We supply drive systems to builders of machine tools, handling axes and small robots. They need a compact AC servo motor that bolts straight to the driven axis and works for years in oil mist and dust, without a fan. A stopped machine costs its owner far more than a motor, so this is a middle-priced product bought for reliability. Field technicians must be able to replace the feedback electronics without taking the motor off the machine.

Cables arrive from a different side on every machine, so both plugs must be turnable by hand and stay where they are set. The drive needs the rotor's angle from switch-on, before the shaft moves, and a warning when the winding is too hot. The axes need no holding with the power off.

**Given interfaces**
- Flange 96 square, pilot 80 j6 x 3, four 7 mm holes on a 100 circle; M6 cap screws go in from behind.
- Plain shaft end 19 k6 x 40, M6 centre hole.
- Power plug M23, six places. Data plug: sealed RJ45, also carrying 24 V.

| Need | Target or limit |
|---|---|
| Torque at standstill / 3000 rpm / peak | 3.0 / 2.6 / 10.5 Nm |
| Output at 3000 rpm | 0.82 kW |
| Supply | 400 V class inverter |
| Radial load, middle of shaft end | 450 N |
| Bearing life at that load, 3000 rpm | 20,000 h |
| Surroundings | IP64, up to 40 °C |
| Mass | 5.5 kg at most |
| Length behind mounting face, plugs off, sockets in any position | 220 mm at most |
| Height above shaft axis | 105 mm at most |
| Turning range, power / data | at least 240° / 225° |
| Sideways pull held at either socket | 40 N |
| Volume | 20,000 a year |

The designer's answer:

**What the shaft and the winding must carry**

Two load cases settle most of the motor. The first is 450 N on the middle of the shaft end, 20 mm in front of the flange. The second is 10.5 Nm between rotor and stator. Heat is the third concern, because there is no fan.

I start with the rotor. A self-cooled machine of this size can hold about 14 kPa of shear in its air gap. A rotor 52 mm across and 52 mm long has a volume of 110 cm³, and 3.0 Nm / (2 x 110 cm³) gives 13.6 kPa. That fits in a 96 mm body.

For the winding I weigh distributed coils against one coil per tooth. Distributed coils span a pole pitch of about 21 mm and cross each other at the ends, which costs length. Tooth coils stand only 7 mm out of the core, 3 mm of it insulation, and a needle can wind them. I take twelve teeth and eight poles. These cog every 15°, so the magnets sit in four rows, each turned 3.75° from the last.

Four coils of 76 turns in series give 304 turns a phase and an estimated 92 V per 1000 rpm. At 3000 rpm that is 276 V, which leaves a 400 V inverter room to push current. The same figure gives √3 x 92 / 104.7 = 1.5 Nm/A cold, and about 1.4 hot. Standstill torque then takes 2.2 A. A phase holds about 45 m of 0.45 mm wire, roughly 7 Ω hot, so the copper loses 3 x 2.2² x 7 = 100 W. Much of that has to leave through the customer's mounting plate.

**A body in five sections**

The core could be its own housing, with square sheets clamped between two end castings. The metal outside the 81 mm circle is about 135 cm³. In steel instead of aluminium it adds some 0.65 kg and takes the motor to about 5.5 kg, with nothing in hand. So I shrink round sheets into an extruded 6063 shell, whose constant section suits extrusion.

The front shield, rear shield, resolver housing and rear cover are die-cast in A380. At 20,000 a year the dies pay, and the pockets, ribs and openings come with the casting. In return the outsides carry 0.9° of draft, and machined faces carry 0.5 to 0.8 mm of stock. Spigots centre the sections on one another.

The body's corners are hollowed 18 mm each way for the flange screws. Behind the flange the root radius is 6 mm, because an M6 cap head would foul one of 8 mm.

Four M5 x 100 screws pull the front shield, shell and rear shield together, with 8.5 mm of thread engaged. Four M4 screws hold the resolver housing. Each set stands like a pinwheel, and the two have opposite hands. The power connector therefore sits 8.8 mm to one side of the middle and the data module 14 mm to the other, each clear of a screw pocket.

**Bearings**

The front bearing is a 6204 and the rear one a 6202, 95.5 mm apart between centres. The shaft load puts 450 x 38 / 95.5 = 179 N on the rear bearing and 629 N on the front. With a 13.5 kN rating, the front one reaches (13,500 / 629)³ million turns, about 55,000 h at 3000 rpm.

I locate the front bearing, so that the shaft end keeps its place as the motor warms. It is pressed in by 0.035 mm and held by a bevelled circlip that takes up end play. The rear bearing slides against an 89 N wave spring, and an O-ring in its seat keeps the outer ring from creeping. Both have FKM seals, C3 clearance and high-temperature grease, as I expect 100 to 120 °C there.

The C45 shaft is weakest at the 19.5 mm relief beside the front bearing. There 16.2 Nm gives 22 MPa in bending, or 25.5 MPa combined with the peak torque. Trebled for the relief's sharp corners that is 77 MPa, and C45 bears about 250 MPa in rotating bending.

**Angle, temperature and a socket that turns**

An optical encoder would resolve finer, but it puts electronics on the hot shaft end. A frameless resolver is only iron, copper and insulation. With four pole pairs, like the motor, it gives the electrical angle at switch-on. Its stator turns in a 55 mm seat until it matches the magnets, and a clamp ring with three screws then holds it. A KTY84 sensor lies on the end turns.

The resolver needs a board, and the data socket must swivel. A board in the rear cover would send the data lines and the 24 V through the turning joint. I put board and socket together in a zinc module on a swivel, so at this joint only the resolver and sensor wires twist. They lie in loops inside the rear cover and plug into a header that reaches down through its hollow neck.

A tolerance ring brakes this swivel. Fourteen waves of 940 N/mm, each pressed in 0.18 mm, with a friction of 0.18 at 7 mm radius, slip at 3.0 Nm. That is 48 N at the socket's mouth, which a hand can overcome. The M23 power connector is bought complete, with its own friction sleeve.

**Keeping mist out and phases apart**

O-rings of 1.5 mm cord seal both shell joints and the resolver housing, squeezed by 23%. Moulded gaskets seal the cover and the module. The connector feet have their screws outside their seals, so those holes are blind.

PPSU liners insulate the slots, and a wedge in each slot parts its two phases. The coils' ends go to 24 pins in a moulded former, and a ring board joins the coils in series and makes the star point. Three phase leads run from that board to the power connector. The earth lead ends on its own screw in the rear shield, with a loop that makes it the last to be drawn taut.

**Assembly and service**

The front bearing and its circlip go into the front shield, and the rotor is pressed in from behind. The stator is lowered over it. The rear shield follows, with the leads threaded through, and the tie screws close the joint. Next come the power connector, the resolver housing and the resolver, which is set to the magnets' zero. The module is built and tested at the bench, plugged in and screwed down. The cover then closes the motor.

To change the module, a technician takes out four foot screws, two with the module square to the shaft and two with it swung to its far stop. He lifts it about 40 mm on the loops and unplugs two connectors.

**Check against the brief**

- Torque and output: 2.6 Nm at 3000 rpm is 0.82 kW. The currents for 3.0, 2.6 and 10.5 Nm are worked out as 2.2, 1.95 and 7.8 A, the last without saturation, which must still be calculated; torque and winding temperature at 40 °C are to be tested.
- Supply: 276 V at rated speed before load, well inside 400 V; the voltage under load is to be tested.
- Shaft load: met at 450 N, with 77 of about 250 MPa at the weakest section.
- Bearing life: 55,000 h by fatigue, against 20,000 h. Grease life at these temperatures may be shorter; it is to be worked out from the maker's data and tested.
- IP64: to be tested. Only the front bearing's own lip closes the shaft. The bore in front of the circlip is free for a radial seal where oil stands against the flange.
- Mass: met by estimate at 4.9 of 5.5 kg, to be weighed.
- Length: met. The body ends at 182 mm, and the data socket turned to the rear reaches 198.5 of 220 mm.
- Height: met, 92.5 of 105 mm.
- Turning range: met, 270° and 254° for 240° and 225°. The two share their room: the power elbow can finish its turn past the module only after the module has been turned to about 14° behind square.
- Sideways pull: 48 N by calculation at the data socket, but 0.15 mm of squeeze leaves only the 40 N required. The ring's fits and range of friction must be worked out first; the power connector is to be tested.
- Interfaces: met, as flange, shaft end and both sockets are built to the given sizes; the pilot at 80.00 mm and the shaft at 19.01 mm lie within j6 and k6.
- Feedback: met for commutation. The resolver gives the electrical angle at standstill, which repeats every quarter turn, and the sensor reads one coil of the winding. Whether the buyer needs the angle within a whole turn is open; that would take a resolver with one pole pair. The heat warning isn't shown for the other two phases, which can run hotter at standstill: the drive's current limit must be worked out for that.
- Changing the electronics: four screws and two plugs, with the motor in place; to be tried on a mounted motor.
- Volume: the processes suit 20,000 a year. The price is not costed.

One weakness still open is the front bearing's seat. Aluminium grows away from the ring by about 0.0005 mm per kelvin, so the press is gone near 90 °C, below the temperature I expect. Above that the bevelled circlip still holds the ring against its shoulder, but the ring can creep round. Before release the seat needs a steel insert or an O-ring like the rear one's, and creep must be watched in the endurance test.

design.py (build123d, millimetres) builds the pieces and their assembly, and ends with product, the parts list, where each made piece names the folder of its shop programs. Its other words: bodies: what moves as one, the first standing still; joins: how the copies of a body hold; joints: a tree, each at 0 in the pose drawn; after: joints that move first; holds_by: the pair that keeps a setting, or hand, or load; flexible: thin and springy; stops: copies that meet at the end of a range; cables: drawn only; order: each copy with the way it comes from, and how far; show: about six seconds of the product at work; stands: false if it is held, hung or bolted down; mounted: what a wall, door or bench holds; set: formed after fitting; part_of: the larger machine; in_place: wound, tied or threaded where it sits; carries: the load of its use; yearly: how many are made in a year; spec: the ratings, loads, sizes and flows of such a product; drives: what moves each axis; tools: tool points with their payload. Part 1 of 3:

FILE: design.py
"""Permanent-magnet AC servo motor, shaft height 48: 3.0 Nm at standstill, 0.82 kW at 3000 rpm.

Pieces on the shaft's axis are built along z, flange in front, with y up; their x points to the motor's left.
The power connector and the sensor module are built upright, each about its own swivel.
"""
import functools
import math

from build123d import *


# ---------------------------------------------------------------- body
HALF = 48                      # shaft height, and half the body's width
LOBE = 30                      # half width of the flats between the corner hollows
HOLLOW_R, EDGE_R = 8, 3
FRONT_HOLLOW_R = 6             # deeper on the front shield, so that M6 cap heads seat behind the flange
FRONT_L, SHELL_L, REAR_L, HOUSING_L, COVER_L = 29, 57.5, 31, 33.5, 31
SHELL_AT = FRONT_L
REAR_AT = SHELL_AT + SHELL_L
HOUSING_AT = REAR_AT + REAR_L
COVER_AT = HOUSING_AT + HOUSING_L
PAD_H = 49                     # the pads under the two connectors, above the axis
PAD_W = 29.4

DRAFT = 0.9                    # on the castings' outsides
STOCK, GATE_STOCK = 0.5, 0.8   # left on cast faces that are machined; the gate lies in the thicker layer
SEAM_R, SEAM_CHAMFER = 1.4, 0.5
WALL = 3

TIE = (43, -20.5)              # four tie screws, like a pinwheel
LUG = (43, 24.5)               # four housing screws, of the other hand
COVER_SCREWS = [(LUG[0], -LUG[1]), (-LUG[0], LUG[1])]
CLEAR = {2: 2.4, 3: 3.4, 4: 4.5, 5: 5.5}
PITCH = {2: 0.4, 3: 0.5, 4: 0.7, 5: 0.8, 6: 1, 10: 1}
DRILL_POINT = 140
FLAT_SPARE = 1.6               # pitches of flat-bottomed hole under a thread that must not reach the sealed room

CORD, GROOVE_W, GROOVE_DEEP = 1.5, 2, 1.15          # O-rings
SPIGOT_L, SEAT_L, GROOVE_AT = 4.5, 5, 0.8           # spigots between the sections
SHELL_SPIGOT_D, REAR_SPIGOT_D, COVER_PILOT_D = 86, 66, 83
SLIP = {SHELL_SPIGOT_D: 0.07, REAR_SPIGOT_D: 0.05, COVER_PILOT_D: 0.1}    # off each spigot's diameter
LEAD, SEAL_LEAD = 0.5, (0.4, 0.8)                   # lead-in chamfers; where an O-ring enters, wider than it stands proud

# ---------------------------------------------------------------- flange, IEC 60072 IM B5, and front hub
FLANGE_T, FLANGE_CORNER_D, FLANGE_CHAMFER = 9.5, 120, 0.8
BOLT_CIRCLE, BOLT_HOLE, BOLT_SINK = 100, 7, 9.5
PILOT_D, PILOT_L = 80, 3
RECESS_D, RECESS_FLOOR = 75, 8
HUB_D, HUB_FACE, HUB_END, HUB_SHOULDER_D = 53, 2.5, 27, 41
FRONT_BEARING, FRONT_BEARING_AT = (20, 47, 14), 11  # 6204: bore, outside, width
FRONT_SEAT_TIGHT = 0.035       # on a C3 bearing; the aluminium seat stays tight up to 90 C
CLIP_D, CLIP_T, CLIP_BEVEL = 49, 1.75, 15                    # a bevelled circlip wedges the outer ring against its shoulder
CLIP_GROOVE_D, CLIP_GROOVE_W, CLIP_GROOVE_END = 50, 1.6, FRONT_BEARING_AT + 0.2      # width at the root; it ends under the ring
TIE_THREAD_AT, TIE_THREAD_L, TIE_SCREW_L = 18, 10, 100
FRONT_CORE, EAR_DIMPLE = (42, 24), (43.5, 33.4)
TIE_CORE = [(35.9, -28.1, 1.8), (46.1, -28.1, 2), (46.1, -17.5, 3), (40.7, -17.5, 3)]            # above each thread
TIE_BLADE = [(37.2, -27.6, 1.4), (45.6, -27.6, 1.6), (45.6, -24.1, 1.6), (38.8, -24.1, 1.4)]     # beside it

# ---------------------------------------------------------------- stator
SHEET_T, SHEETS = 0.5, 104
STACK_L = SHEETS * SHEET_T
STACK_AT = SHELL_AT + 3.5
STACK_D, STACK_SHRINK, STACK_SHOULDER_D, STATOR_BORE = 81, 0.1, 80, 53      # a shell at 105 C round a stack at 115 C keeps 0.03 of the shrink
SLOTS, TOOTH_W, TOOTH_TIP, SLOT_FLOOR, SLOT_MOUTH, SLOT_R = 12, 7.5, 27.6, 36, 2.4, 0.8
FIRST_TOOTH = 60               # angle of the first coil of phase U
SHELL_RAW_BORE, SHELL_VOID, SHELL_VOID_D = 79, (42.3, 24.3), 6
LINER_T, LINER_LIP = 0.5, 2.3                       # the lips cover the teeth's tips up to the slot's mouth
WEDGE_T, WEDGE_OVER, WEDGE_PLAY = 0.5, 6, 0.03      # its stem runs on between the end turns
FORMER_T, FORMER_D, FORMER_RIM, FORMER_H, FORMER_FLANGE_H = 3, 79.4, 1.5, 10.5, 6.5
FORMER_FLAT = 0.5                                   # sinks the gate's vestige in the rim, clear of the shell
LINER_OVER = FORMER_T                               # 3.5 of creepage from the end turns to the stack
COIL_FROM, COIL_TO, COIL_BUILD, WIRE_D = 28.7, 34.4, (3.1, 4), 0.45          # the build at the tooth's tip and at its root
POST_FROM, POST_HALF, POST_H = 34.9, 3.6, 6         # behind each coil, for its two terminal pins
TERMINAL, TERMINAL_D, TERMINAL_L, TERMINAL_GRIP, TERMINAL_TIGHT = (36.4, 2.2), 1, 10.5, 3.5, 0.01
PEG_R, PEG_ANGLES, PEG_D, PEG_FOOT_D, PEG_L, PEG_HOLE = 37.4, (15, 165, 255), 1.8, 2.6, 4, 2      # uneven, so that the board fits one way only
STAR_D, STAR_BORE, BOARD_T, STAR_HOLE = 79, 44, 1.6, 1.3
STAR_AT = STACK_AT + STACK_L + FORMER_H
PHASE_PAD, PHASE_HOLE = (31.5, -2.2), 1.3
LEAD_D, SIGNAL_D, ANCHOR_D, ANCHOR_H = 1.5, 2, 4.4, 3
SENSOR_D, SENSOR_L, SENSOR_AT, SENSOR_COIL = 3.2, 10, (32.5, 2), SLOTS - 1   # on the end turns of a coil at the star point
SENSOR_HOLE, SENSOR_HOLE_R, SENSOR_HOLE_ANGLE = 4, 33.6, FIRST_TOOTH - 180 / SLOTS

# ---------------------------------------------------------------- rotor
POLES, MAGNET_ROWS, MAGNET_T, MAGNET_ARC, STAGGER = 8, 4, 3, 38, 3.75
CORE_D, CORE_BORE, BANDAGE_T = 45.5, 24, 0.25
MAGNET_D = CORE_D + 2 * MAGNET_T
RIB_W, RIB_H, RIB_R = 2.6, 0.8, 0.25                # between the magnets, with 0.09 of play a side
ROW_SHEETS = SHEETS // MAGNET_ROWS
PLATE_L, PLATE_WEB, PLATE_HUB_D, PLATE_RIM_D, PLATE_RIM_BORE = 3.8, 1.6, 30, 50.4, 46
RING_T, RING_L, RING_BORE, RING_BEND = 0.46, 3, 45, 1
RING_INSIDE = PLATE_RIM_D / 2 + BANDAGE_T - 0.1     # pressed into the wet tape, and cured with it

# ---------------------------------------------------------------- shaft: end to DIN 748, centre hole DIN 332 D M6
END_D, END_L, END_CHAMFER = 19, 40, 1
CENTRE_D, CENTRE_THREAD_L = 9.6, 16
TIGHT = 0.01                   # k5 and k6 seats
COLLAR_D, KNURL_D, WAIST_D = 27, CORE_BORE + 0.08, 20
REAR_BEARING, REAR_BEARING_AT = (15, 35, 11), 108            # 6202
NECK_D, TAIL_D, TAIL_THREAD, SHAFT_END = 14.8, 12.7, 10, 178
RELIEF_W, RELIEF_DEEP, TAIL_CENTRE_D = 2, 0.25, 4
SPRING_GAP, SPRING_T, SPRING_RADII = 2, 0.46, (14.05, 17.4)

# ---------------------------------------------------------------- rear shield
POWER_AT = (-8.8, 102.3)       # across, and behind the flange
POWER_BORE, POWER_BORE_L, POWER_THREAD_L = 20, 12, 5.6
PLINTH_H = 1.2                 # flush under the connector's base, it gives the screws 1.5 d of thread above the stator's spigot
LEAD_SLEEVE = (0.8, 8, 1.2)    # wall, length, and depth under the pad
FOOT_HOLES, FOOT_SCREW_L = 22.6, 8                  # both connector feet; the holes are blind, as they lie outside the feet's seals
TIE_SEAT, TIE_POCKET = 23, (37.4, 14.8, 6)          # seat of the heads; the pocket's two walls and radius
REAR_WEB, SKIRT_AT = 27.5, 8.5                      # the hub's skirt enters the star board and shuts the leads off from the rotor
CREEP_GROOVE_AT, CREEP_GROOVE_D = 26, 37.5          # an O-ring keeps the sliding bearing's outer ring from creeping round
EARTH_AT, EARTH_SEAT, EARTH_SPOT_D, EARTH_THREAD_L = (-22, 20), 18, 11, 8.5
EARTH_LOOP_AT = REAR_AT + EARTH_SEAT - 1.8          # the earth lead's loop lies level with its lug's barrel
WIRE_WAY, WIRE_WAY_D = (13, 22.4), 5
LUG_THREAD_L, LUG_CORE, PAD_CORE = 10.5, (42.6, 25.1), (-15.6, 44.6)

# ---------------------------------------------------------------- resolver housing and cover
MODULE_AT, MODULE_TURN = (14, 135.5), 4
MODULE_BORE, MODULE_BORE_L, MODULE_THREAD_L = 22, 8, 5.6
FOOT_RIB_W, FOOT_RIB_AT = 6.4, 41.2                          # under the module foot's threads
TUBE_WAY_AT, TUBE_WAY_D, TUBE_WAY_L = -5.5, 8, 24
TUBE_NOTCH_D, TUBE_NOTCH_L = 14, 20.5                        # room for the leads to bend under their plugs
LUG_SEAT, LUG_POCKET = 21, (38.3, 18.5, 5)
ROOM_R, ROOM_REACH, ROOM_ARM = 41.3, 43.4, (15.5, 17, 25.4)  # the room inside both
TUBE_L, TUBE_FLANGE, CLAMP_THREAD_L = 22, 5, 6.5
RESOLVER_D, RESOLVER_FLANGE_D, RESOLVER_FLANGE_T, RESOLVER_L = 52.4, 55, 2.5, 26      # size 21
RESOLVER_SEAT = TUBE_L - RESOLVER_FLANGE_T + 0.15   # its flange stands proud, so the clamp ring bears on it
RESOLVER_AT = HOUSING_AT + RESOLVER_SEAT
CLAMP_AT = RESOLVER_AT + RESOLVER_FLANGE_T
CLAMP_CIRCLE, CLAMP_D, CLAMP_FLAT, CLAMP_BORE, CLAMP_T = 60.6, 69, 29, 52.8, 1.52     # the leads pass over a flat
CLAMP_WASHER, CLAMP_SCREW_L = (3.4, 7, 1.8), 8      # wedge-locking pairs to DIN 25201-4; they bring the screws' grip to 3.5
LEAD_TIE, LEAD_TIE_HEAD, LEAD_TIE_AT = (2.5, 1), (3.2, 4.6, 4.6), 154         # a cable tie's width and thickness, and its head
TIED_R, TIED_ANGLE, TIED_SPREAD = (RESOLVER_D + SIGNAL_D) / 2, 60, 2.5       # it holds the two signal leads side by side on the resolver's stator
COVER_FLANGE, COVER_SEAT, COVER_NOTCH = 9.5, 6, (38.3, 19.3, 4.5)
COVER_H, COVER_HALF, COVER_CROWN_R, COVER_THREAD_L = 94.8, 38.8, 280, 11.2
COVER_WALL, COVER_PILOT_L, COVER_ROOM = 2.6, 3, (0.8, 39.6)  # its room's inset and radius
COVER_CORE, COVER_CORE_D = (42.1, 24), 6.4                   # behind each housing screw
GASKET_GROOVE, GASKET = (0.6, 2.6, 1.5), (1, 2.2, 2)         # from, to and depth, outside the room: squeezed by a quarter, 80% full
GASKET_EAR = (7.6, 3, 1.4)                                   # diameter, neck and thickness; an ear closes each core

# ---------------------------------------------------------------- power connector, M23 x 1, size 1
PLUG_BASE, PLUG_PLATE, PLUG_COLLAR_H, PLUG_NECK_D = 28, 4.6, 12.5, 23.5
PLUG_AXIS, PLUG_BODY_D, PLUG_BACK_R, PLUG_BODY_L, PLUG_L = 29.3, 24.6, 12.8, 22, 39.5
PLUG_SEAM, PLUG_BORE, PLUG_NOSE_D, PLUG_MOUTH_D, PLUG_FLOOR = 28.2, 15.3, 21.5, 20.3, 26
PIN_CIRCLE, PIN_D, PIN_TAIL, PIN_TIP = 12, 2, 11, 38
PIN_ANGLES = [-2 + 72 * k for k in range(5)]        # three carry the phases, two are left for a brake
PLUG_RANGE, PLUG_LUG = (-194, 76), 32
SLEEVE_AT, SLEEVE_L, PLUG_SEAL_AT = 3.7, 3.7, 9

# ---------------------------------------------------------------- sensor module
FOOT_W, FOOT_PLATE, FOOT_H, FOOT_TOP_D = 29, 3.6, 7, 27
SWIVEL_D, SWIVEL_BORE, SWIVEL_L, SWIVEL_CLIP = 14, 10, 8.4, (13.4, 1.1)      # DIN 471, 14
FOOT_SEAL_D, FOOT_PILOT_L = 23, 5.6
SWIVEL_SEAT, SWIVEL_CLIP_AT = 4.6, -FOOT_PILOT_L - 0.1
SWIVEL_CORD, SWIVEL_GROOVE_D, SWIVEL_GROOVE_W, SWIVEL_GROOVE_AT = 2, 17.1, 2.65, 0.2
# The swivel's tolerance ring: 14 waves of 940 N/mm, each pressed in 0.18, slip at 3 Nm with a friction of 0.18
GRIP_GROOVE_D, GRIP_GROOVE_W, GRIP_GROOVE_AT = 15.5, 4.15, -4.75
GRIP_W, GRIP_T, GRIP_WAVES, GRIP_SQUEEZE = 4, 0.2, 14, 0.18
STOP_R, STOP_ARC, STOP_L, MODULE_RANGE = 11.3, 40, 2, (-180, 74)
HOOD_HALF, HOOD_FRONT, HOOD_BACK, LEDGE_END, NOSE_HALF, NOSE_END, NOSE_TOP = 15, -50.2, 8, -55.8, 8.3, 18.8, 14
FLUTE_R, ARM_RECESS_D = 3, 43  # a flute on each side of the nose lets the foot's screws out; the recess passes over their heads
ARM_UNDER, BASE_TOP, BASE_RIM_TOP, LEDGE_TOP, HOOD_TOP = 5.6, 10.2, 12.2, 17.5, 43.5
HOOD_DRAFT, HOOD_CORE_DRAFT, HOOD_WALL, BASE_RIM = 1.8, 1, 2.4, 1.2
BASE_RIB_AT, BASE_RIB_T, BASE_RIB_TOP = 10.7, 2, 16.5
HOOD_SCREWS = [(-52, -11.6, 6.3), (-52, 11.6, 6.3), (15.5, 0, 8.7)]          # with the height of each head's seat
SEAL_END, NOSE_CORE = 13.4, (15, 4.2, 3.2, 12)      # the sealed room ends short of the nose screw; a core's place, diameter and depth
HOOD_SCREW_L, THREAD_SPARE, BOARD_THREAD_L = 8, 1, 5.5
SEAL_GROOVE, SEAL = (1.2, 2.6, 1.2), (1.45, 2.35, 1.55)      # from, to and depth, inside the outline
PANEL = (-35, -0.5, 10, 0.4)   # the sunk panel on the hood
SOCKET_H, SHROUD_W, SHROUD_L, SHROUD_WALL, WINDOW_W, WINDOW_R = 29.2, 23.4, 11.7, 1.1, 19.4, 4
SHROUD_LUG, SHROUD_SPIGOT = 6.8, 3                  # the latch lugs' highest point, where the die parts
SHROUD_TAB, SHROUD_HEAD = (8.3, 9.5, 10), (10.6, 3.6)      # two tabs, from, to and wide, are staked out to this width and depth
SHROUD_KEY = (1.6, 0.8, 6)                          # a rib inside each side: wide, high and long
BOARD_H, BOARD_FROM, BOARD_TO, BOARD_HALF = 20.6, -46.4, 4.6, 11.6
BOARD_SCREWS, BOARD_HOLE = [(-21.6, -8.7), (1.6, 8.7)], 2.2
BOARD_RESTS = [(-44.2, -10), (-44.2, 10)]
JACK, JACK_FRONT = (21.25, 16, 13.5), -46.8         # RJ45 to IEC 60603-7
HEADER, HEADER_PITCH, HEADER_HOLE = (3.8, 7.4, 30), 1.27, 0.65               # it reaches from the board down through the neck
RESOLVER_MOUTH, SENSOR_MOUTH = (-1.05, 3), (2.35, 1)                         # place along the header, and pairs of contacts
MOUTH_W, MOUTH_L, PLUG_GRIP_L, LATCH = 2.8, 5, 2.8, (1.2, 0.35, 2.5)         # the latch's width, height and depth in the mouth

LABEL, LABEL_R, LABEL_AT, DOT_D, DOT_AT, FILM_T = (44, 35), 1.5, (3, 57.5), 20, (2.5, 19), 0.15

UP = (Align.CENTER, Align.CENTER, Align.MIN)
DOWN = (Align.CENTER, Align.CENTER, Align.MAX)
CUT = Mode.SUBTRACT


# ================================================================ features that several pieces share
def polar(radius, angle):
    return radius * math.cos(math.radians(angle)), radius * math.sin(math.radians(angle))


def turned_by(point, angle):
    (x, y), (c, s) = point, polar(1, angle)
    return x * c - y * s, x * s + y * c


def pinwheel(point):
    return [turned_by(point, angle) for angle in (0, 90, 180, 270)]


def square_of(centre, side):
    return [(centre[0] + i * side / 2, centre[1] + j * side / 2) for i, j in ((-1, -1), (1, -1), (1, 1), (-1, 1))]


def blends(corners):
    """For each corner (x, y) or (x, y, radius) of a closed outline: where its arc starts, its middle, its end and its centre."""
    for before, corner, after in zip(corners[-1:] + corners[:-1], corners, corners[1:] + corners[:1]):
        at, radius = Vector(*corner[:2]), corner[2] if len(corner) > 2 else 0
        if not radius:
            yield at, at, at, None
            continue
        back, on = (Vector(*before[:2]) - at).normalized(), (Vector(*after[:2]) - at).normalized()
        half, inward = math.radians(back.get_angle(on)) / 2, (back + on).normalized()
        centre = at + inward * (radius / math.sin(half))
        yield at + back * (radius / math.tan(half)), centre - inward * radius, at + on * (radius / math.tan(half)), centre


def shape(corners):
    """A sketch through corners (x, y) or (x, y, radius)."""
    clockwise = sum(a[0] * b[1] - a[1] * b[0] for a, b in zip(corners, corners[1:] + corners[:1])) < 0
    arcs = list(blends(corners[::-1] if clockwise else corners))
    with BuildSketch() as sketch:
        with BuildLine():
            for (start, middle, end, centre), following in zip(arcs, arcs[1:] + arcs[:1]):
                if centre is not None:
                    ThreePointArc(start, middle, end)
                if (following[0] - end).length > 0.0001:
                    Line(end, following[0])
        make_face()
    return sketch.sketch


def disc(diameter, at=(0, 0)):
    with BuildSketch() as sketch:
        with Locations(at):
            Circle(diameter / 2)
    return sketch.sketch


def turned(profile):
    """A profile of (r, z) or (r, z, radius), revolved about z."""
    with BuildPart() as body:
        revolve(Plane.XZ * shape(profile), Axis.Z)
    return body.part


def ring(bore, outside, start, end):
    return turned([(bore / 2, start), (outside / 2, start), (outside / 2, end), (bore / 2, end)])


def drafted(sketch, start, end, draft, radius=0):
    """A prism along z that narrows from start to end, where its edge is rounded."""
    with BuildPart() as prism:
        extrude(sketch, abs(end - start), taper=draft)
        if radius:
            fillet(prism.edges().group_by(Axis.Z)[-1], radius)
        if end < start:
            mirror(about=Plane.XY, mode=Mode.REPLACE)
    return prism.part.moved(Pos(0, 0, start))


def tap_drill(size):
    return size - PITCH[size]


def drill_depth(size, thread_l, flat=False):
    return thread_l + (FLAT_SPARE if flat else 3) * PITCH[size]


def tapped(size, thread_l, flat=False):
    """A blind tapped hole from z = 0 down, with the drill's point or a flat bottom."""
    core, deep = tap_drill(size) / 2, drill_depth(size, thread_l, flat)
    point = 0 if flat else core / math.tan(math.radians(DRILL_POINT / 2))
    return turned([(0, 0), (size / 2, 0), (size / 2, -thread_l), (core, -thread_l), (core, -deep), (0, -deep - point)])


def spigot(diameter, shoulder, way):
    """(r, z) of a spigot with its O-ring groove, from its shoulder to its tip."""
    r = (diameter - SLIP[diameter]) / 2
    root = diameter / 2 - GROOVE_DEEP
    steps = [(r, 0), (r, GROOVE_AT), (root, GROOVE_AT), (root, GROOVE_AT + GROOVE_W), (r, GROOVE_AT + GROOVE_W), (r, SPIGOT_L - LEAD), (r - LEAD, SPIGOT_L)]
    return [(radius, shoulder + way * z) for radius, z in steps]


def seat(diameter, face, way):
    """(r, z) of the bore that takes a spigot, from its mouth to its floor."""
    r, (wider, deep) = diameter / 2, SEAL_LEAD
    return [(r + wider, face), (r, face + way * deep), (r, face + way * SEAT_L), (r - 1, face + way * (SEAT_L + 1))]


def body_corners(top=HALF, bottom=HALF, hollow=HOLLOW_R):
    """The body's section: a square with its four corners hollowed."""
    quarter = [(HALF, LOBE, EDGE_R), (LOBE, LOBE, hollow), (LOBE, HALF, EDGE_R)]
    corners = [(*turned_by((x, y), angle), radius) for angle in (0, 90, 180, 270) for x, y, radius in quarter]
    return [(round(x, 6), top if y > HALF - 1 else -bottom if y < 1 - HALF else round(y, 6), radius) for x, y, radius in corners]


def head_pocket(walls, side):
    """The corner of a lobe, cut away round a screw head."""
    x, y, radius = walls
    return shape([(x, side * y, radius), (HALF + 8, side * y), (HALF + 8, side * (LOBE + 5)), (x, side * (LOBE + 5))])


def on_top(across, along):
    """A plane on the connector pads, looking up."""
    return Plane((across, PAD_H, along), x_dir=(1, 0, 0), z_dir=(0, 1, 0))


def pad_stock(across, end, top=PAD_H):
    left, right = across - PAD_W / 2, across + PAD_W / 2
    return drafted(shape([(left, HALF - 4), (right, HALF - 4), (right, top + 0.9, 0.8), (left, top + 0.9, 0.8)]), -GATE_STOCK, end + STOCK, DRAFT)


def trim(start, end):
    """Facing both ends of a section, and its pad."""
    with BuildPart() as kept:
        with Locations((0, PAD_H - 2 * HALF, start)):
            Box(4 * HALF, 4 * HALF, end - start, align=UP)
    return kept.part


# ================================================================ front shield
def flange_sketch():
    with BuildSketch() as sketch:
        Rectangle(2 * HALF, 2 * HALF)
        Circle(FLANGE_CORNER_D / 2, mode=Mode.INTERSECT)
        fillet(sketch.vertices(), EDGE_R)
    return sketch.sketch


def front_bore():
    """(r, z) of the bearing bore, from the hub's face to the shoulder."""
    r, floor = (FRONT_BEARING[1] - FRONT_SEAT_TIGHT) / 2, FRONT_BEARING_AT + FRONT_BEARING[2]
    return [(r + LEAD, HUB_FACE), (r, HUB_FACE + 3 * LEAD), (r, floor), (HUB_SHOULDER_D / 2 - 1, floor)]


def clip_flank(r):
    """(r, z) on the sloping front flank of the circlip's groove."""
    return r, CLIP_GROOVE_END - CLIP_GROOVE_W - (CLIP_GROOVE_D / 2 - r) * math.tan(math.radians(CLIP_BEVEL))


def clip_groove():
    return turned([clip_flank(0), clip_flank(CLIP_GROOVE_D / 2), (CLIP_GROOVE_D / 2, CLIP_GROOVE_END), (0, CLIP_GROOVE_END)])


def pilot():
    """(r, z) of the flange's pilot, from its tip to the face."""
    r = PILOT_D / 2
    return [(r - LEAD, -PILOT_L), (r, LEAD - PILOT_L), (r, 0)]


@functools.cache
def front_shield_casting():
    recess, hub, bore, room = RECESS_D / 2, HUB_D / 2, FRONT_BEARING[1] / 2, SHELL_SPIGOT_D / 2 - 0.3
    tip, face, web = -PILOT_L - STOCK, FRONT_L + STOCK, RECESS_FLOOR + 3.5
    floor = FRONT_BEARING_AT + FRONT_BEARING[2] - STOCK
    with BuildPart() as casting:
        add(drafted(flange_sketch(), -GATE_STOCK, FLANGE_T, DRAFT, 1))
        add(drafted(shape(body_corners(hollow=FRONT_HOLLOW_R)), -GATE_STOCK, face, DRAFT, SEAM_R))
        add(drafted(disc(PILOT_D + 2 * STOCK), -GATE_STOCK, tip, 3))
        # Ring recess, hub and bearing bore, cored from the front
        add(turned([(0, tip), (recess + 0.05, tip), (recess - 0.55, RECESS_FLOOR, 3), (hub + 0.5, RECESS_FLOOR, 2), (hub, HUB_FACE - STOCK),
                    (bore - 0.2, HUB_FACE - STOCK), (bore - 0.85, floor, 0.8), (HUB_SHOULDER_D / 2 + 0.2, floor), (HUB_SHOULDER_D / 2, HUB_END), (0, HUB_END)]), mode=CUT)
        # Room for the winding head, with a groove that cores the flange
        add(turned([(0, HUB_END), (hub - 0.4, HUB_END, 0.8), (hub + 0.3, web, 1.5), (recess + 1.7, web, 1), (recess + 2, 4.5, 0.8),
                    (room - 0.75, 4.5, 0.8), (room, face), (0, face)]), mode=CUT)
        with PolarLocations(0, 4):     # cores in the lobes' corners, and dimples behind the flange's ears
            add(drafted(disc(7, FRONT_CORE), face, 3, 1.8, 1), mode=CUT)
            for at in (EAR_DIMPLE, EAR_DIMPLE[::-1]):
                add(drafted(disc(4.6, at), FLANGE_T, 6.3, 5, 1), mode=CUT)
            add(drafted(shape(TIE_CORE), face, TIE_THREAD_AT, 1.5), mode=CUT)
            add(drafted(shape(TIE_BLADE), TIE_THREAD_AT, 6.5, 1.5), mode=CUT)
            add(drafted(disc(4.1, TIE), TIE_THREAD_AT, 4.5, 1.5), mode=CUT)
        with PolarLocations(BOLT_CIRCLE / 2, 4, 45):
            add(drafted(disc(BOLT_HOLE - 0.4), -GATE_STOCK, FLANGE_T, 3), mode=CUT)
    return casting.part


def make_front_shield():
    tip, outside = -PILOT_L - 1, 2 * HALF
    with BuildPart() as shield:
        add(front_shield_casting())
        add(trim(-PILOT_L, FRONT_L), mode=Mode.INTERSECT)
        add(turned([(PILOT_D / 2 - LEAD, tip), *pilot(), (outside, 0), (outside, tip)]), mode=CUT)
        chamfer(shield.faces().filter_by(Plane.XY).filter_by_position(Axis.Z, -0.01, 0.01)[0].outer_wire().edges(), FLANGE_CHAMFER)
        bore = front_bore()
        add(turned([(0, 0), (HUB_D / 2 + 2, 0), (HUB_D / 2 + 2, HUB_FACE), *bore, (0, bore[-1][1])]), mode=CUT)
        add(clip_groove(), mode=CUT)
        rear = seat(SHELL_SPIGOT_D, FRONT_L, -1)
        add(turned([*rear, (rear[-1][0], FRONT_L)]), mode=CUT)
        with Locations(Plane.XY.rotated((180, 0, 0))):
            with PolarLocations(BOLT_CIRCLE / 2, 4, 45):
                CounterSinkHole(BOLT_HOLE / 2, BOLT_SINK / 2, FLANGE_T + 1, 90)
        with Locations(*[(x, y, TIE_THREAD_AT) for x, y in pinwheel(TIE)]):
            add(tapped(5, TIE_THREAD_L), mode=CUT)
    return shield.part


# ================================================================ stator
def shell_bore():
    """(r, z) of the seat into which the stack is shrunk, from the rear."""
    r, stop, end = STACK_D / 2, STACK_AT - SHELL_AT, SHELL_L + SPIGOT_L
    return [(r + 0.3, end), (r, end - 1), (r, stop), (STACK_SHOULDER_D / 2, stop), (STACK_SHOULDER_D / 2, -SPIGOT_L)]


def make_stator_shell():
    with BuildPart() as shell:
        with BuildSketch():
            add(shape(body_corners()))
            with Locations(*pinwheel(TIE)):
                Circle(CLEAR[5] / 2, mode=CUT)
            with Locations(*pinwheel(SHELL_VOID)):
                Circle(SHELL_VOID_D / 2, mode=CUT)
        extrude(amount=SHELL_L)
        for shoulder, way in ((0, -1), (SHELL_L, 1)):
            outside = spigot(SHELL_SPIGOT_D, shoulder, way)
            add(turned([(0, shoulder), *outside, (0, outside[-1][1])]))
        bore = shell_bore()
        add(turned([(0, bore[0][1]), *bore, (0, bore[-1][1])]), mode=CUT)
    return shell.part


def slot_corners():
    """One side of a slot that lies along x: at its mouth, under the tooth's tip, and at its floor."""
    half = 180 / SLOTS
    under_tip = turned_by((TOOTH_TIP, -TOOTH_W / 2), half)
    slope = math.tan(math.radians(half))
    return [(under_tip[0] + (under_tip[1] - SLOT_MOUTH / 2) * slope, SLOT_MOUTH / 2), under_tip, (SLOT_FLOOR, under_tip[1] + (SLOT_FLOOR - under_tip[0]) * slope)]


def slot_outline():
    mouth, under_tip, floor = slot_corners()
    side = [(STATOR_BORE / 2 - 2, SLOT_MOUTH / 2, 0), (*mouth, 0.3), (*under_tip, SLOT_R), (*floor, SLOT_R)]
    return [(x, -y, radius) for x, y, radius in side] + side[::-1]


def lamination(outside):
    with BuildSketch() as sketch:
        Circle(outside / 2)
        Circle(STATOR_BORE / 2, mode=CUT)
        with PolarLocations(0, SLOTS, 180 / SLOTS):
            add(shape(slot_outline()), mode=CUT)
    return sketch.sketch


def make_stator_sheet():
    with BuildPart() as sheet:
        extrude(lamination(STACK_D + STACK_SHRINK), SHEET_T)
    return sheet.part


def liner_corners():
    """The slot liner's outer face, from one lip round to the other."""
    _, under_tip, floor = slot_corners()
    side = [turned_by((TOOTH_TIP, -TOOTH_W / 2 - LINER_LIP), 180 / SLOTS), under_tip, floor]
    return [(x, -y) for x, y in side] + side[::-1]


def make_slot_liner():
    outer = liner_corners()
    with BuildPart() as liner:
        with BuildSketch(Plane.XY.offset(-LINER_OVER)):
            add(shape([outer[0], *[(*corner, SLOT_R) for corner in outer[1:-1]], outer[-1]]))
            half = 180 / SLOTS
            lip, tip = (turned_by((TOOTH_TIP + LINER_T, -TOOTH_W / 2 - back), half) for back in (LINER_LIP, LINER_T))
            floor = (SLOT_FLOOR - LINER_T, tip[1] + (SLOT_FLOOR - LINER_T - tip[0]) * math.tan(math.radians(half)))
            side = [(*outer[-1], 0), (*lip, 0), (*tip, SLOT_R - LINER_T), (*floor, SLOT_R - LINER_T)]
            add(shape([(x, -y, radius) for x, y, radius in side] + side[::-1]), mode=CUT)
        extrude(amount=STACK_L + 2 * LINER_OVER)
    return liner.part


def make_slot_wedge():
    """Pushed in after winding: its wings close the slot over the liner's lips, and its stem parts the two phases."""
    half, stem = 180 / SLOTS, WEDGE_T / 2
    low = TOOTH_TIP + LINER_T + WEDGE_PLAY
    under, over = (turned_by((x, -TOOTH_W / 2 - SLOT_R - WEDGE_PLAY), half) for x in (low, low + WEDGE_T))
    slope = math.tan(math.radians(half))
    side = [(*under, 0.15), (*over, 0.15), (over[0] + (over[1] - stem) * slope, stem, 0.15), (SLOT_FLOOR - LINER_T - WEDGE_PLAY, stem, 0.15)]
    with BuildPart() as wedge:
        with BuildSketch(Plane.XY.offset(-WEDGE_OVER)):
            add(shape([(under[0] + under[1] * slope, 0, 0.5), *side, *[(x, -y, radius) for x, y, radius in side[::-1]]]))
        extrude(amount=STACK_L + 2 * WEDGE_OVER)
    return wedge.part


def make_coil_former():
    """The slot liners pass through it and locate it on the stack."""
    r = FORMER_D / 2
    with BuildPart() as former:
        extrude(lamination(FORMER_D), FORMER_T)
        add(turned([(r - FORMER_RIM - 0.1, FORMER_T), (r, FORMER_T), (r - 0.1, FORMER_H), (r - FORMER_RIM, FORMER_H)]))
        flat = FORMER_FLAT - r             # the gate's flat, behind a post
        extrude(Plane.YZ * shape([(-r, 0), (flat, 0), (flat, FORMER_T), (flat + 0.1, FORMER_H), (-r, FORMER_H)]), r, both=True, mode=CUT)
        with PolarLocations(0, SLOTS):     # a flange on each tooth keeps the turns out of the bore, and a post holds the coil's two pins
            flange = shape([(STATOR_BORE / 2 + 0.05, -5), (TOOTH_TIP, -5), (TOOTH_TIP, 5), (STATOR_BORE / 2 + 0.05, 5)])
            add(drafted(flange, FORMER_T, FORMER_FLANGE_H, 1))
            back = r - FORMER_RIM / 2
            add(drafted(shape([(POST_FROM, -POST_HALF, 0.5), (back, -POST_HALF), (back, POST_HALF), (POST_FROM, POST_HALF, 0.5)]), FORMER_T, POST_H, 1))
            for side in (-1, 1):
                add(ring(0, TERMINAL_D - TERMINAL_TIGHT, POST_H - TERMINAL_GRIP, POST_H).moved(Pos(TERMINAL[0], side * TERMINAL[1])), mode=CUT)
        foot, peg, tip = PEG_FOOT_D / 2, PEG_D / 2, FORMER_H + PEG_L
        with Locations(*[polar(PEG_R, angle) for angle in PEG_ANGLES]):      # the pegs enter the star board before the pins do
            add(turned([(0, FORMER_T), (foot, FORMER_T), (foot - 0.1, FORMER_H), (peg, FORMER_H), (peg - 0.04, tip - 1), (peg - 0.4, tip), (0, tip)]))
    return former.part


def make_terminal_pin():
    """The knurl on its foot is drawn smooth."""
    r = TERMINAL_D / 2
    with BuildPart() as pin:
        add(turned([(0, 0), (r - 0.2, 0), (r, 0.3), (r, TERMINAL_L - 0.5), (r - 0.3, TERMINAL_L), (0, TERMINAL_L)]))
    return pin.part


def make_coil():
    """76 turns round one tooth, with each end wrapped round its terminal pin."""
    # The turns lie in layers; they are drawn as one bundle
    wide, long, wrap = TOOTH_W + 2 * LINER_T, STACK_L + 2 * FORMER_T, STACK_L + POST_H + 0.1
    with BuildPart() as coil:
        for x, build in zip((COIL_FROM, COIL_TO), COIL_BUILD):
            with BuildSketch(Plane.YZ.offset(x)):
                with Locations((0, STACK_L / 2)):
                    RectangleRounded(wide + 2 * build, long + 2 * build, build + 0.2)
        loft(ruled=True)
        with BuildSketch(Plane.YZ.offset(COIL_FROM)):
            with Locations((0, STACK_L / 2)):
                Rectangle(wide, long)
        extrude(amount=COIL_TO - COIL_FROM, mode=CUT)
        for side in (-1, 1):
            with BuildSketch(Plane.YZ.offset(COIL_TO - WIRE_D)):
                with Locations((side * TERMINAL[1], wrap + WIRE_D)):
                    Circle(WIRE_D / 2)
            extrude(amount=TERMINAL[0] - TERMINAL_D / 2 - COIL_TO + WIRE_D / 2)
            with Locations((TERMINAL[0], side * TERMINAL[1])):
                add(ring(TERMINAL_D, TERMINAL_D + 2 * WIRE_D, wrap, wrap + 3 * WIRE_D))
    return coil.part


def tooth_angle(k):
    return FIRST_TOOTH + k * 360 / SLOTS


def coil_end(k, side):
    """The terminal pin at coil k's start (-1) or finish (1)."""
    return turned_by((TERMINAL[0], side * TERMINAL[1]), tooth_angle(k))


def phase_pad(k):
    return turned_by(PHASE_PAD, tooth_angle(k))


def make_star_board():
    with BuildPart() as board:
        with BuildSketch():
            Circle(STAR_D / 2)
            Circle(STAR_BORE / 2, mode=CUT)
            with Locations(*[coil_end(k, side) for k in range(SLOTS) for side in (-1, 1)]):
                Circle(STAR_HOLE / 2, mode=CUT)
            with Locations(*[phase_pad(k) for k in range(3)]):
                Circle(PHASE_HOLE / 2, mode=CUT)
            with Locations(polar(SENSOR_HOLE_R, SENSOR_HOLE_ANGLE)):
                Circle(SENSOR_HOLE / 2, mode=CUT)
            with Locations(*[polar(PEG_R, angle) for angle in PEG_ANGLES]):
                Circle(PEG_HOLE / 2, mode=CUT)
        extrude(amount=BOARD_T)
    return board.part


def make_lead_anchor():
    """A bead round a phase lead, which keeps the swivel's twist off the solder joint."""
    with BuildPart() as bead:
        add(turned([(LEAD_D / 2, 0), (ANCHOR_D / 2, 0), (ANCHOR_D / 2 - 0.5, ANCHOR_H, 0.8), (LEAD_D / 2, ANCHOR_H)]))
    return bead.part


def sensor_height():
    """Of the temperature sensor's axis above the stack, as it lies on the sloping end turns."""
    slope = (COIL_BUILD[1] - COIL_BUILD[0]) / (COIL_TO - COIL_FROM)
    return FORMER_T + COIL_BUILD[0] + slope * (SENSOR_AT[0] - COIL_FROM) + SENSOR_D / 2 * math.hypot(1, slope)


def make_temperature_sensor():
    with BuildPart() as sensor:
        Cylinder(SENSOR_D / 2, SENSOR_L, align=DOWN)
        fillet(sensor.edges().group_by(Axis.Z)[0], 0.8)
    return sensor.part


# ================================================================ rotor
COLLAR_AT = FRONT_BEARING_AT + FRONT_BEARING[2]
KNURL_FROM, KNURL_TO = STACK_AT - PLATE_L, STACK_AT + STACK_L + PLATE_L + 1
THREAD_AT = RESOLVER_AT + RESOLVER_L - 0.6
# The shaft's steps from the front: diameter, from, to
SHAFT_STEPS = [(END_D + TIGHT, -END_L, 0), (FRONT_BEARING[0] + TIGHT, 0, COLLAR_AT), (COLLAR_D, COLLAR_AT, KNURL_FROM),
               (KNURL_D, KNURL_FROM, KNURL_TO), (WAIST_D, KNURL_TO, REAR_BEARING_AT),
               (REAR_BEARING[0] + TIGHT, REAR_BEARING_AT, REAR_BEARING_AT + REAR_BEARING[2] + 1),
               (NECK_D, REAR_BEARING_AT + REAR_BEARING[2] + 1, RESOLVER_AT), (TAIL_D - TIGHT, RESOLVER_AT, THREAD_AT), (TAIL_THREAD, THREAD_AT, SHAFT_END)]
# Reliefs for the grinding wheel and the thread: root diameter, from
SHAFT_RELIEFS = [(END_D - 2 * RELIEF_DEEP, -RELIEF_W), (FRONT_BEARING[0] - 2 * RELIEF_DEEP, COLLAR_AT - RELIEF_W),
                 (REAR_BEARING[0] - 2 * RELIEF_DEEP, REAR_BEARING_AT), (TAIL_D - 2 * RELIEF_DEEP, RESOLVER_AT), (TAIL_THREAD - 1.5, THREAD_AT)]
SHAFT_CHAMFERS = [END_CHAMFER, 0.4, 0, 0.8, 0.4, 0.1, 0.2, 0.4, 0.8]


def shaft_step(k, stock=0):
    """(r, z) along one step, with a chamfer at the end that faces away from the collar."""
    (diameter, start, end), size = SHAFT_STEPS[k], SHAFT_CHAMFERS[k]
    r = diameter / 2 + stock
    if not size:
        return [(r, start), (r, end)]
    size += stock
    return [(r - size, start), (r, start + size), (r, end)] if end <= COLLAR_AT else [(r, start), (r, end - size), (r - size, end)]


def make_shaft():
    cone = math.tan(math.radians(60))
    with BuildPart() as shaft:
        outside = [point for k in range(len(SHAFT_STEPS)) for point in shaft_step(k)]
        outside = [b for a, b in zip([None] + outside, outside) if a is None or math.dist(a, b) > 0.01]
        add(turned([(0, -END_L), *outside, (0, SHAFT_END)]))
        for root, start in SHAFT_RELIEFS:
            add(ring(root, COLLAR_D, start, start + RELIEF_W), mode=CUT)
        with Locations(Plane.XY.offset(-END_L).rotated((180, 0, 0))):
            add(tapped(6, CENTRE_THREAD_L), mode=CUT)
        add(turned([(0, -END_L), (CENTRE_D / 2, -END_L), (0, -END_L + CENTRE_D / 2 * cone)]), mode=CUT)
        add(turned([(0, SHAFT_END), (TAIL_CENTRE_D / 2, SHAFT_END), (0, SHAFT_END - TAIL_CENTRE_D / 2 * cone)]), mode=CUT)
    return shaft.part


def rib_corners(k):
    """The rib that follows magnet k round the core."""
    half, tip = RIB_W / 2, CORE_D / 2 + RIB_H
    root, angle = math.sqrt((CORE_D / 2) ** 2 - half ** 2), (k + 0.5) * 360 / POLES + MAGNET_ARC / 2
    return [(*turned_by((x, y), angle), radius) for x, y, radius in ((root, -half, 0), (tip, -half, RIB_R), (tip, half, RIB_R), (root, half, 0))]


def make_rotor_sheet():
    with BuildPart() as sheet:
        with BuildSketch():
            Circle(CORE_D / 2)
            for k in range(POLES):
                add(shape(rib_corners(k)))
            Circle(CORE_BORE / 2, mode=CUT)
        extrude(amount=SHEET_T)
    return sheet.part


def make_magnet():
    with BuildPart() as magnet:
        revolve(Plane.XZ * shape([(CORE_D / 2, 0), (MAGNET_D / 2, 0), (MAGNET_D / 2, STACK_L / MAGNET_ROWS - 0.1), (CORE_D / 2, STACK_L / MAGNET_ROWS - 0.1)]), Axis.Z, MAGNET_ARC)
    return magnet.part


def end_plate_bore():
    """(r, z) of the bore, from its lead-in at the back."""
    r = CORE_BORE / 2
    return [(r + 0.3, 0), (r, 0.3), (r, PLATE_L)]


def end_plate_casting():
    """The channel between hub and rim takes the balancing putty."""
    bore, rim = CORE_BORE / 2 - 0.3, PLATE_RIM_D / 2
    return turned([(bore, 0), (MAGNET_D / 2, 0), (MAGNET_D / 2, 0.3), (rim, 1.2), (rim, PLATE_L, 0.6), (PLATE_RIM_BORE / 2, PLATE_L), (PLATE_RIM_BORE / 2 - 0.3, PLATE_WEB, 0.8),
                   (PLATE_HUB_D / 2 + 0.3, PLATE_WEB, 0.8), (PLATE_HUB_D / 2, PLATE_L), (bore - 0.25, PLATE_L)])


def make_end_plate():
    with BuildPart() as plate:
        add(end_plate_casting())
        add(turned([(0, 0), *end_plate_bore(), (0, PLATE_L)]), mode=CUT)
    return plate.part


def make_bandage():
    """Two layers of tape over the magnets, which run down on to the end plates' rims."""
    end = [(MAGNET_D / 2, 0.3), (PLATE_RIM_D / 2, 1.2), (PLATE_RIM_D / 2, PLATE_L - 0.8)]
    inside = [(r, -z) for r, z in end[::-1]] + [(r, STACK_L + z) for r, z in end]
    with BuildPart() as bandage:
        add(turned(inside + [(r + BANDAGE_T, z) for r, z in inside[::-1]]))
    return bandage.part


def make_securing_ring():
    r = RING_INSIDE
    with BuildPart() as cup:
        add(turned([(RING_BORE / 2, 0), (r, 0, RING_BEND), (r, RING_T - RING_L), (r + RING_T, RING_T - RING_L), (r + RING_T, RING_T, RING_BEND + RING_T), (RING_BORE / 2, RING_T)]))
    return cup.part


# ================================================================ rear shield
REAR_SPRING_FLOOR = REAR_BEARING_AT + REAR_BEARING[2] + SPRING_GAP - REAR_AT
REAR_HUB = (REAR_BEARING_AT - 2 - REAR_AT, REAR_SPRING_FLOOR + WALL)
POWER_Z = POWER_AT[1] - REAR_AT


def rear_bore():
    """(r, z) of the sliding bearing's bore, from its cast lead-in to the spring's floor."""
    r = REAR_BEARING[1] / 2 + 0.005
    return [(r, REAR_HUB[0]), (r, REAR_SPRING_FLOOR), (11, REAR_SPRING_FLOOR)]


def power_core():
    """The opening under the power connector, formed by a slide."""
    return on_top(POWER_AT[0], POWER_Z).location * drafted(disc(POWER_BORE - 0.7), PLINTH_H + 1, -POWER_BORE_L, 3)


def connector_plan():
    with BuildSketch() as sketch:
        RectangleRounded(PLUG_BASE, PLUG_BASE, 2.4)
    return sketch.sketch


def wire_way():
    """The cored hole through the web, which passes the temperature leads with their plug."""
    return drafted(disc(WIRE_WAY_D + 0.5, WIRE_WAY), REAR_WEB - 1, REAR_L + STOCK, 3)


@functools.cache
def rear_shield_casting():
    room, bore, face = SHELL_SPIGOT_D / 2 - 0.3, REAR_BEARING[1] / 2, REAR_L + STOCK
    hub_from, hub_to = REAR_HUB
    with BuildPart() as core:      # room for the star board and the leads
        add(turned([(0, -GATE_STOCK), (room, -GATE_STOCK), (room - 0.85, REAR_WEB, 1.5), (bore + 3.9, REAR_WEB, 1.5), (bore + 3.2, SKIRT_AT, 0.8), (bore + 1.3, SKIRT_AT, 0.8),
                    (bore + 0.7, hub_from), (bore - 0.2, hub_from + 2), (bore - 0.8, REAR_SPRING_FLOOR - STOCK, 0.8), (12.2, REAR_SPRING_FLOOR - STOCK), (12, hub_to), (0, hub_to)]))
        x, y, radius = TIE_POCKET
        with PolarLocations(0, 4):
            add(drafted(disc(2 * radius + 5.4, (x + radius, -y - radius)), REAR_WEB + 1, TIE_SEAT - 2.5, 3), mode=CUT)
        add(drafted(disc(9.4, EARTH_AT), REAR_WEB + 1, EARTH_SEAT - STOCK, 3), mode=CUT)
    with BuildPart() as casting:
        add(drafted(shape(body_corners(PAD_H)), -GATE_STOCK, face, DRAFT, SEAM_R))
        add(pad_stock(POWER_AT[0], REAR_L, PAD_H + PLINTH_H))
        r, tip = REAR_SPIGOT_D / 2, REAR_L + SPIGOT_L + STOCK
        add(turned([(r - 3.6, face), (r + 0.6, face), (r + 0.35, tip), (r - 3.2, tip)]))
        add(drafted(disc(2 * bore + 7.2), face, hub_to, 2, 1.5))
        add(core.part, mode=CUT)
        add(power_core(), mode=CUT)
        with PolarLocations(0, 4):
            add(drafted(head_pocket(TIE_POCKET, -1), face, TIE_SEAT, 2, 0.6), mode=CUT)
            add(drafted(disc(CLEAR[5] + 0.9, TIE), -GATE_STOCK, TIE_SEAT, 1.05), mode=CUT)
            add(drafted(disc(5.4, LUG_CORE), -GATE_STOCK, 16.5, 2, 0.8), mode=CUT)
            add(drafted(disc(3.2, LUG), face, REAR_L - 11, 1.5), mode=CUT)
        add(drafted(disc(3.2, PAD_CORE), -GATE_STOCK, 5.3, 3), mode=CUT)
        add(drafted(disc(3.1, EARTH_AT), EARTH_SEAT - STOCK, EARTH_SEAT + 8, 2), mode=CUT)
        add(wire_way(), mode=CUT)
    return casting.part

def make_rear_shield():
    outside, bore, front = spigot(REAR_SPIGOT_D, REAR_L, 1), rear_bore(), seat(SHELL_SPIGOT_D, 0, 1)
    tip, far = outside[-1][1], REAR_HUB[1] + 1
    with BuildPart() as kept:
        add(trim(0, far))
        extrude(on_top(POWER_AT[0], POWER_Z) * connector_plan(), PLINTH_H)
    with BuildPart() as shield:
        add(rear_shield_casting())
        add(kept.part, mode=Mode.INTERSECT)
        add(turned([(2 * HALF, REAR_L), *outside, (REAR_SPIGOT_D / 2 - 5, tip), (REAR_SPIGOT_D / 2 - 5, far), (2 * HALF, far)]), mode=CUT)
        add(turned([*front, (front[-1][0], 0)]), mode=CUT)
        add(turned([(0, bore[0][1]), *bore, (0, bore[-1][1])]), mode=CUT)
        add(ring(0, CREEP_GROOVE_D, CREEP_GROOVE_AT, CREEP_GROOVE_AT + GROOVE_W), mode=CUT)
        add(seam_chamfer(body_corners(PAD_H)), mode=CUT)
        with Locations(*[(x, y, REAR_L) for x, y in pinwheel(LUG)]):
            add(tapped(4, LUG_THREAD_L), mode=CUT)
        with Locations(Plane((*EARTH_AT, EARTH_SEAT), z_dir=(0, 0, -1))):
            Cylinder(EARTH_SPOT_D / 2, 1, align=UP, mode=CUT)
            add(tapped(4, EARTH_THREAD_L), mode=CUT)
        with Locations(on_top(POWER_AT[0], POWER_Z).offset(PLINTH_H)):
            Cylinder(POWER_BORE / 2, POWER_BORE_L + PLINTH_H, align=DOWN, mode=CUT)
            with Locations(*square_of((0, 0), FOOT_HOLES)):
                add(tapped(3, POWER_THREAD_L, flat=True), mode=CUT)
    return shield.part


def make_way_seal():
    """Silicone in the wire way: it holds the temperature leads taut on their way past the shaft."""
    with BuildPart() as bead:
        add(wire_way())
        with Locations((*WIRE_WAY, REAR_WEB)):
            Cylinder(WIRE_WAY_D, REAR_L - REAR_WEB, align=UP, mode=Mode.INTERSECT)
            Cylinder(SIGNAL_D / 2, REAR_L - REAR_WEB, align=UP, mode=CUT)
    return bead.part


def make_lead_sleeve():
    """Lines the milled opening, where the power leads twist."""
    wall, long, _ = LEAD_SLEEVE
    with BuildPart() as sleeve:
        add(ring(POWER_BORE - 2 * wall, POWER_BORE, -long, 0))
    return sleeve.part


def seam_chamfer(corners):
    """What a chamfer mill takes off the front edge of a section."""
    with BuildPart() as chips:
        Box(3 * HALF, 3 * HALF, SEAM_CHAMFER, align=UP)
        add(drafted(shape(corners), SEAM_CHAMFER, 0, 45), mode=CUT)
    return chips.part


# ================================================================ resolver housing
MODULE_Z = MODULE_AT[1] - HOUSING_AT
CLAMP_SCREWS = [polar(CLAMP_CIRCLE / 2, angle) for angle in (30, 150, 270)]


def room_sketch(inset=0, radius=None, outer=2.5, inner=1.5):
    """The room in housing and cover: round, with an arm into each lobe beside the screws."""
    pocket_side, screw_side, free_side = (width - inset for width in ROOM_ARM)
    reach, radius = ROOM_REACH - inset, radius or ROOM_R - inset
    with BuildSketch() as sketch:
        Circle(radius)
        for angle, far in ((0, screw_side), (90, free_side), (180, screw_side), (270, free_side)):
            add(shape([(0, -far), (reach, -far, outer), (reach, pocket_side, outer), (0, pocket_side)]), rotation=angle)
        fillet([corner for corner in sketch.vertices() if abs(math.hypot(corner.X, corner.Y) - radius) < 0.001], inner)
    return sketch.sketch


def resolver_seat():
    r = RESOLVER_FLANGE_D / 2
    return [(r + 0.3, TUBE_L), (r, TUBE_L - 0.3), (r, RESOLVER_SEAT), (r - 4, RESOLVER_SEAT)]


def module_core():
    """The opening under the sensor module, formed by a slide."""
    return on_top(MODULE_AT[0], MODULE_Z).location * drafted(disc(MODULE_BORE - 0.8), 1, FOOT_RIB_AT - PAD_H, 3)


@functools.cache
def resolver_housing_casting():
    r, face, flange = REAR_SPIGOT_D / 2, HOUSING_L + STOCK, TUBE_L - TUBE_FLANGE
    pilot_r = RESOLVER_FLANGE_D / 2
    with BuildPart() as casting:
        add(drafted(shape(body_corners(PAD_H - 0.2)), -GATE_STOCK, face, DRAFT, SEAM_R))
        add(pad_stock(MODULE_AT[0], HOUSING_L))
        add(drafted(room_sketch(), face, WALL, 1.5, 1), mode=CUT)
        for x in (MODULE_AT[0] - FOOT_HOLES / 2, MODULE_AT[0] + FOOT_HOLES / 2):
            left, right = x - FOOT_RIB_W / 2 - 0.7, x + FOOT_RIB_W / 2 + 0.7
            add(drafted(shape([(left, FOOT_RIB_AT, 2), (right, FOOT_RIB_AT, 2), (right, ROOM_REACH + 2), (left, ROOM_REACH + 2)]), WALL - 1, face, 1.2))
        # A tube carries the resolver's seat
        add(turned([(0, WALL - 1), (r + 3.1, WALL - 1), (r + 2.5, TUBE_L + STOCK, 1), (pilot_r - 0.3, TUBE_L + STOCK), (pilot_r - 0.55, RESOLVER_SEAT + STOCK), (0, RESOLVER_SEAT + STOCK)]))
        add(turned([(0, -GATE_STOCK), (r - 0.3, -GATE_STOCK), (r - 0.95, flange, 0.8), (pilot_r - 2.6, flange), (pilot_r - 2.8, RESOLVER_SEAT + STOCK), (0, RESOLVER_SEAT + STOCK)]), mode=CUT)
        add(module_core(), mode=CUT)
        with PolarLocations(0, 4):
            add(drafted(head_pocket(LUG_POCKET, 1), face, LUG_SEAT, 2, 0.6), mode=CUT)
            add(drafted(disc(CLEAR[4] + 1, LUG), -GATE_STOCK, LUG_SEAT, 1.3), mode=CUT)
        for x, y in COVER_SCREWS:
            add(drafted(disc(4, (x, y)), face, HOUSING_L - 12, 1.5), mode=CUT)
            add(drafted(disc(5.6, (x - math.copysign(0.9, x), y)), -GATE_STOCK, 17.5, 2, 0.8), mode=CUT)
    return casting.part


def make_resolver_housing():
    front, rear = seat(REAR_SPIGOT_D, 0, 1), resolver_seat()
    with BuildPart() as housing:
        add(resolver_housing_casting())
        add(trim(0, HOUSING_L), mode=Mode.INTERSECT)
        add(turned([*front, (front[-1][0], 0)]), mode=CUT)
        cover = seat(COVER_PILOT_D, HOUSING_L, -1)
        add(turned([*cover, (0, cover[-1][1]), (0, HOUSING_L)]), mode=CUT)
        outside = REAR_SPIGOT_D / 2 + 3
        add(turned([(0, TUBE_L + 1), (outside, TUBE_L + 1), (outside, TUBE_L), *rear, (0, RESOLVER_SEAT)]), mode=CUT)
        with Locations(*[(x, y, HOUSING_L) for x, y in COVER_SCREWS]):
            add(tapped(5, COVER_THREAD_L), mode=CUT)
        with Locations(*[(x, y, TUBE_L) for x, y in CLAMP_SCREWS]):
            add(tapped(3, CLAMP_THREAD_L), mode=CUT)
        with Locations(on_top(MODULE_AT[0], MODULE_Z)):
            Cylinder(MODULE_BORE / 2, MODULE_BORE_L, align=DOWN, mode=CUT)
            Cylinder(TUBE_NOTCH_D / 2, TUBE_NOTCH_L, align=DOWN, mode=CUT)
            with Locations((0, -TUBE_WAY_AT)):
                Cylinder(TUBE_WAY_D / 2, TUBE_WAY_L, align=DOWN, mode=CUT)
            with Locations(*square_of((0, 0), FOOT_HOLES)):
                add(tapped(3, MODULE_THREAD_L, flat=True), mode=CUT)
    return housing.part


def clamp_outline():
    """A disc with a flat between each two screws."""
    with BuildSketch() as sketch:
        Circle(CLAMP_D / 2)
        RegularPolygon(CLAMP_FLAT, len(CLAMP_SCREWS), major_radius=False, rotation=30, mode=Mode.INTERSECT)
        fillet(sketch.vertices(), 3)
    return sketch.sketch


def make_resolver_clamp():
    with BuildPart() as clamp:
        with BuildSketch():
            add(clamp_outline())
            Circle(CLAMP_BORE / 2, mode=CUT)
            with Locations(*CLAMP_SCREWS):
                Circle(CLEAR[3] / 2, mode=CUT)
        extrude(amount=CLAMP_T)
    return clamp.part


def make_resolver_stator():
    flange, r = RESOLVER_FLANGE_D / 2 - 0.02, RESOLVER_D / 2
    with BuildPart() as stator:
        add(turned([(17, 0), (flange - 0.3, 0), (flange, 0.3), (flange, RESOLVER_FLANGE_T), (r, RESOLVER_FLANGE_T), (r, RESOLVER_L - 0.5), (r - 0.5, RESOLVER_L), (17, RESOLVER_L)]))
        add(ring(36, RESOLVER_D - 4, RESOLVER_L - 1, RESOLVER_L), mode=CUT)
    return stator.part


def make_resolver_rotor():
    """The angle winding and the rotary transformer on one sleeve."""
    with BuildPart() as rotor:
        add(ring(TAIL_D, 19, 0, RESOLVER_L))
        add(ring(19, 33.2, 2, 12))
        add(ring(19, 33.2, 15, RESOLVER_L - 2))
    return rotor.part


def tie_loop(outside):
    """Round the resolver's stator and over the two leads, which lie on x."""
    r, lead = RESOLVER_D / 2 + outside, SIGNAL_D / 2 + outside
    lean = TIED_SPREAD + math.degrees(math.acos((r - lead) / TIED_R))
    top, (c, s) = polar(TIED_R, TIED_SPREAD)[0] + lead, polar(1, lean)
    side = (r - top * c) / s
    with BuildSketch() as loop:
        with BuildLine():
            ThreePointArc(polar(r, lean), (-r, 0), polar(r, -lean))
            FilletPolyline(polar(r, -lean), (top, -side), (top, side), polar(r, lean), radius=lead)
        make_face()
    return loop.sketch


def make_lead_tie():
    """Drawn tight and cut off; its teeth and pawl are left out."""
    wide, thick = LEAD_TIE
    with BuildPart() as tie:
        extrude(tie_loop(thick), wide, (0, 0, 1))
        with Locations((-(RESOLVER_D + thick) / 2, 0, wide / 2)):
            Box(*LEAD_TIE_HEAD, align=(Align.MAX, Align.CENTER, Align.CENTER))
        extrude(tie_loop(0), wide, (0, 0, 1), mode=CUT)
    return tie.part


# ================================================================ rear cover
def cover_corners():
    return body_corners(COVER_H / 2, COVER_H / 2)


def crowned(half):
    """The room between the cover's two slightly crowned sides."""
    with BuildSketch() as sketch:
        Rectangle(2 * HALF, 2 * HALF + 10)
        for side in (-1, 1):
            with Locations((side * (half - COVER_CROWN_R), 0)):
                Circle(COVER_CROWN_R, mode=Mode.INTERSECT)
    return sketch.sketch


def gasket_band(start, end):
    """A band all round the room, from start to end outside it."""
    with BuildSketch() as band:
        for outside, mode in ((end, Mode.ADD), (start, CUT)):
            add(room_sketch(-outside, outer=2 + outside, inner=3.2 - outside), mode=mode)
    return band.sketch


def gasket_ears(play=0):
    """A disc over each core, on a neck from the band."""
    across, neck, _ = GASKET_EAR
    with BuildSketch() as ears:
        for x, y in pinwheel(COVER_CORE):
            start, half = ROOM_R + (GASKET[0] + GASKET[1]) / 2, neck / 2 + play
            add(disc(across + 2 * play, (x, y)))
            add(shape([(start, -half), (math.hypot(x, y), -half), (math.hypot(x, y), half), (start, half)]), rotation=math.degrees(math.atan2(y, x)))
    return ears.sketch
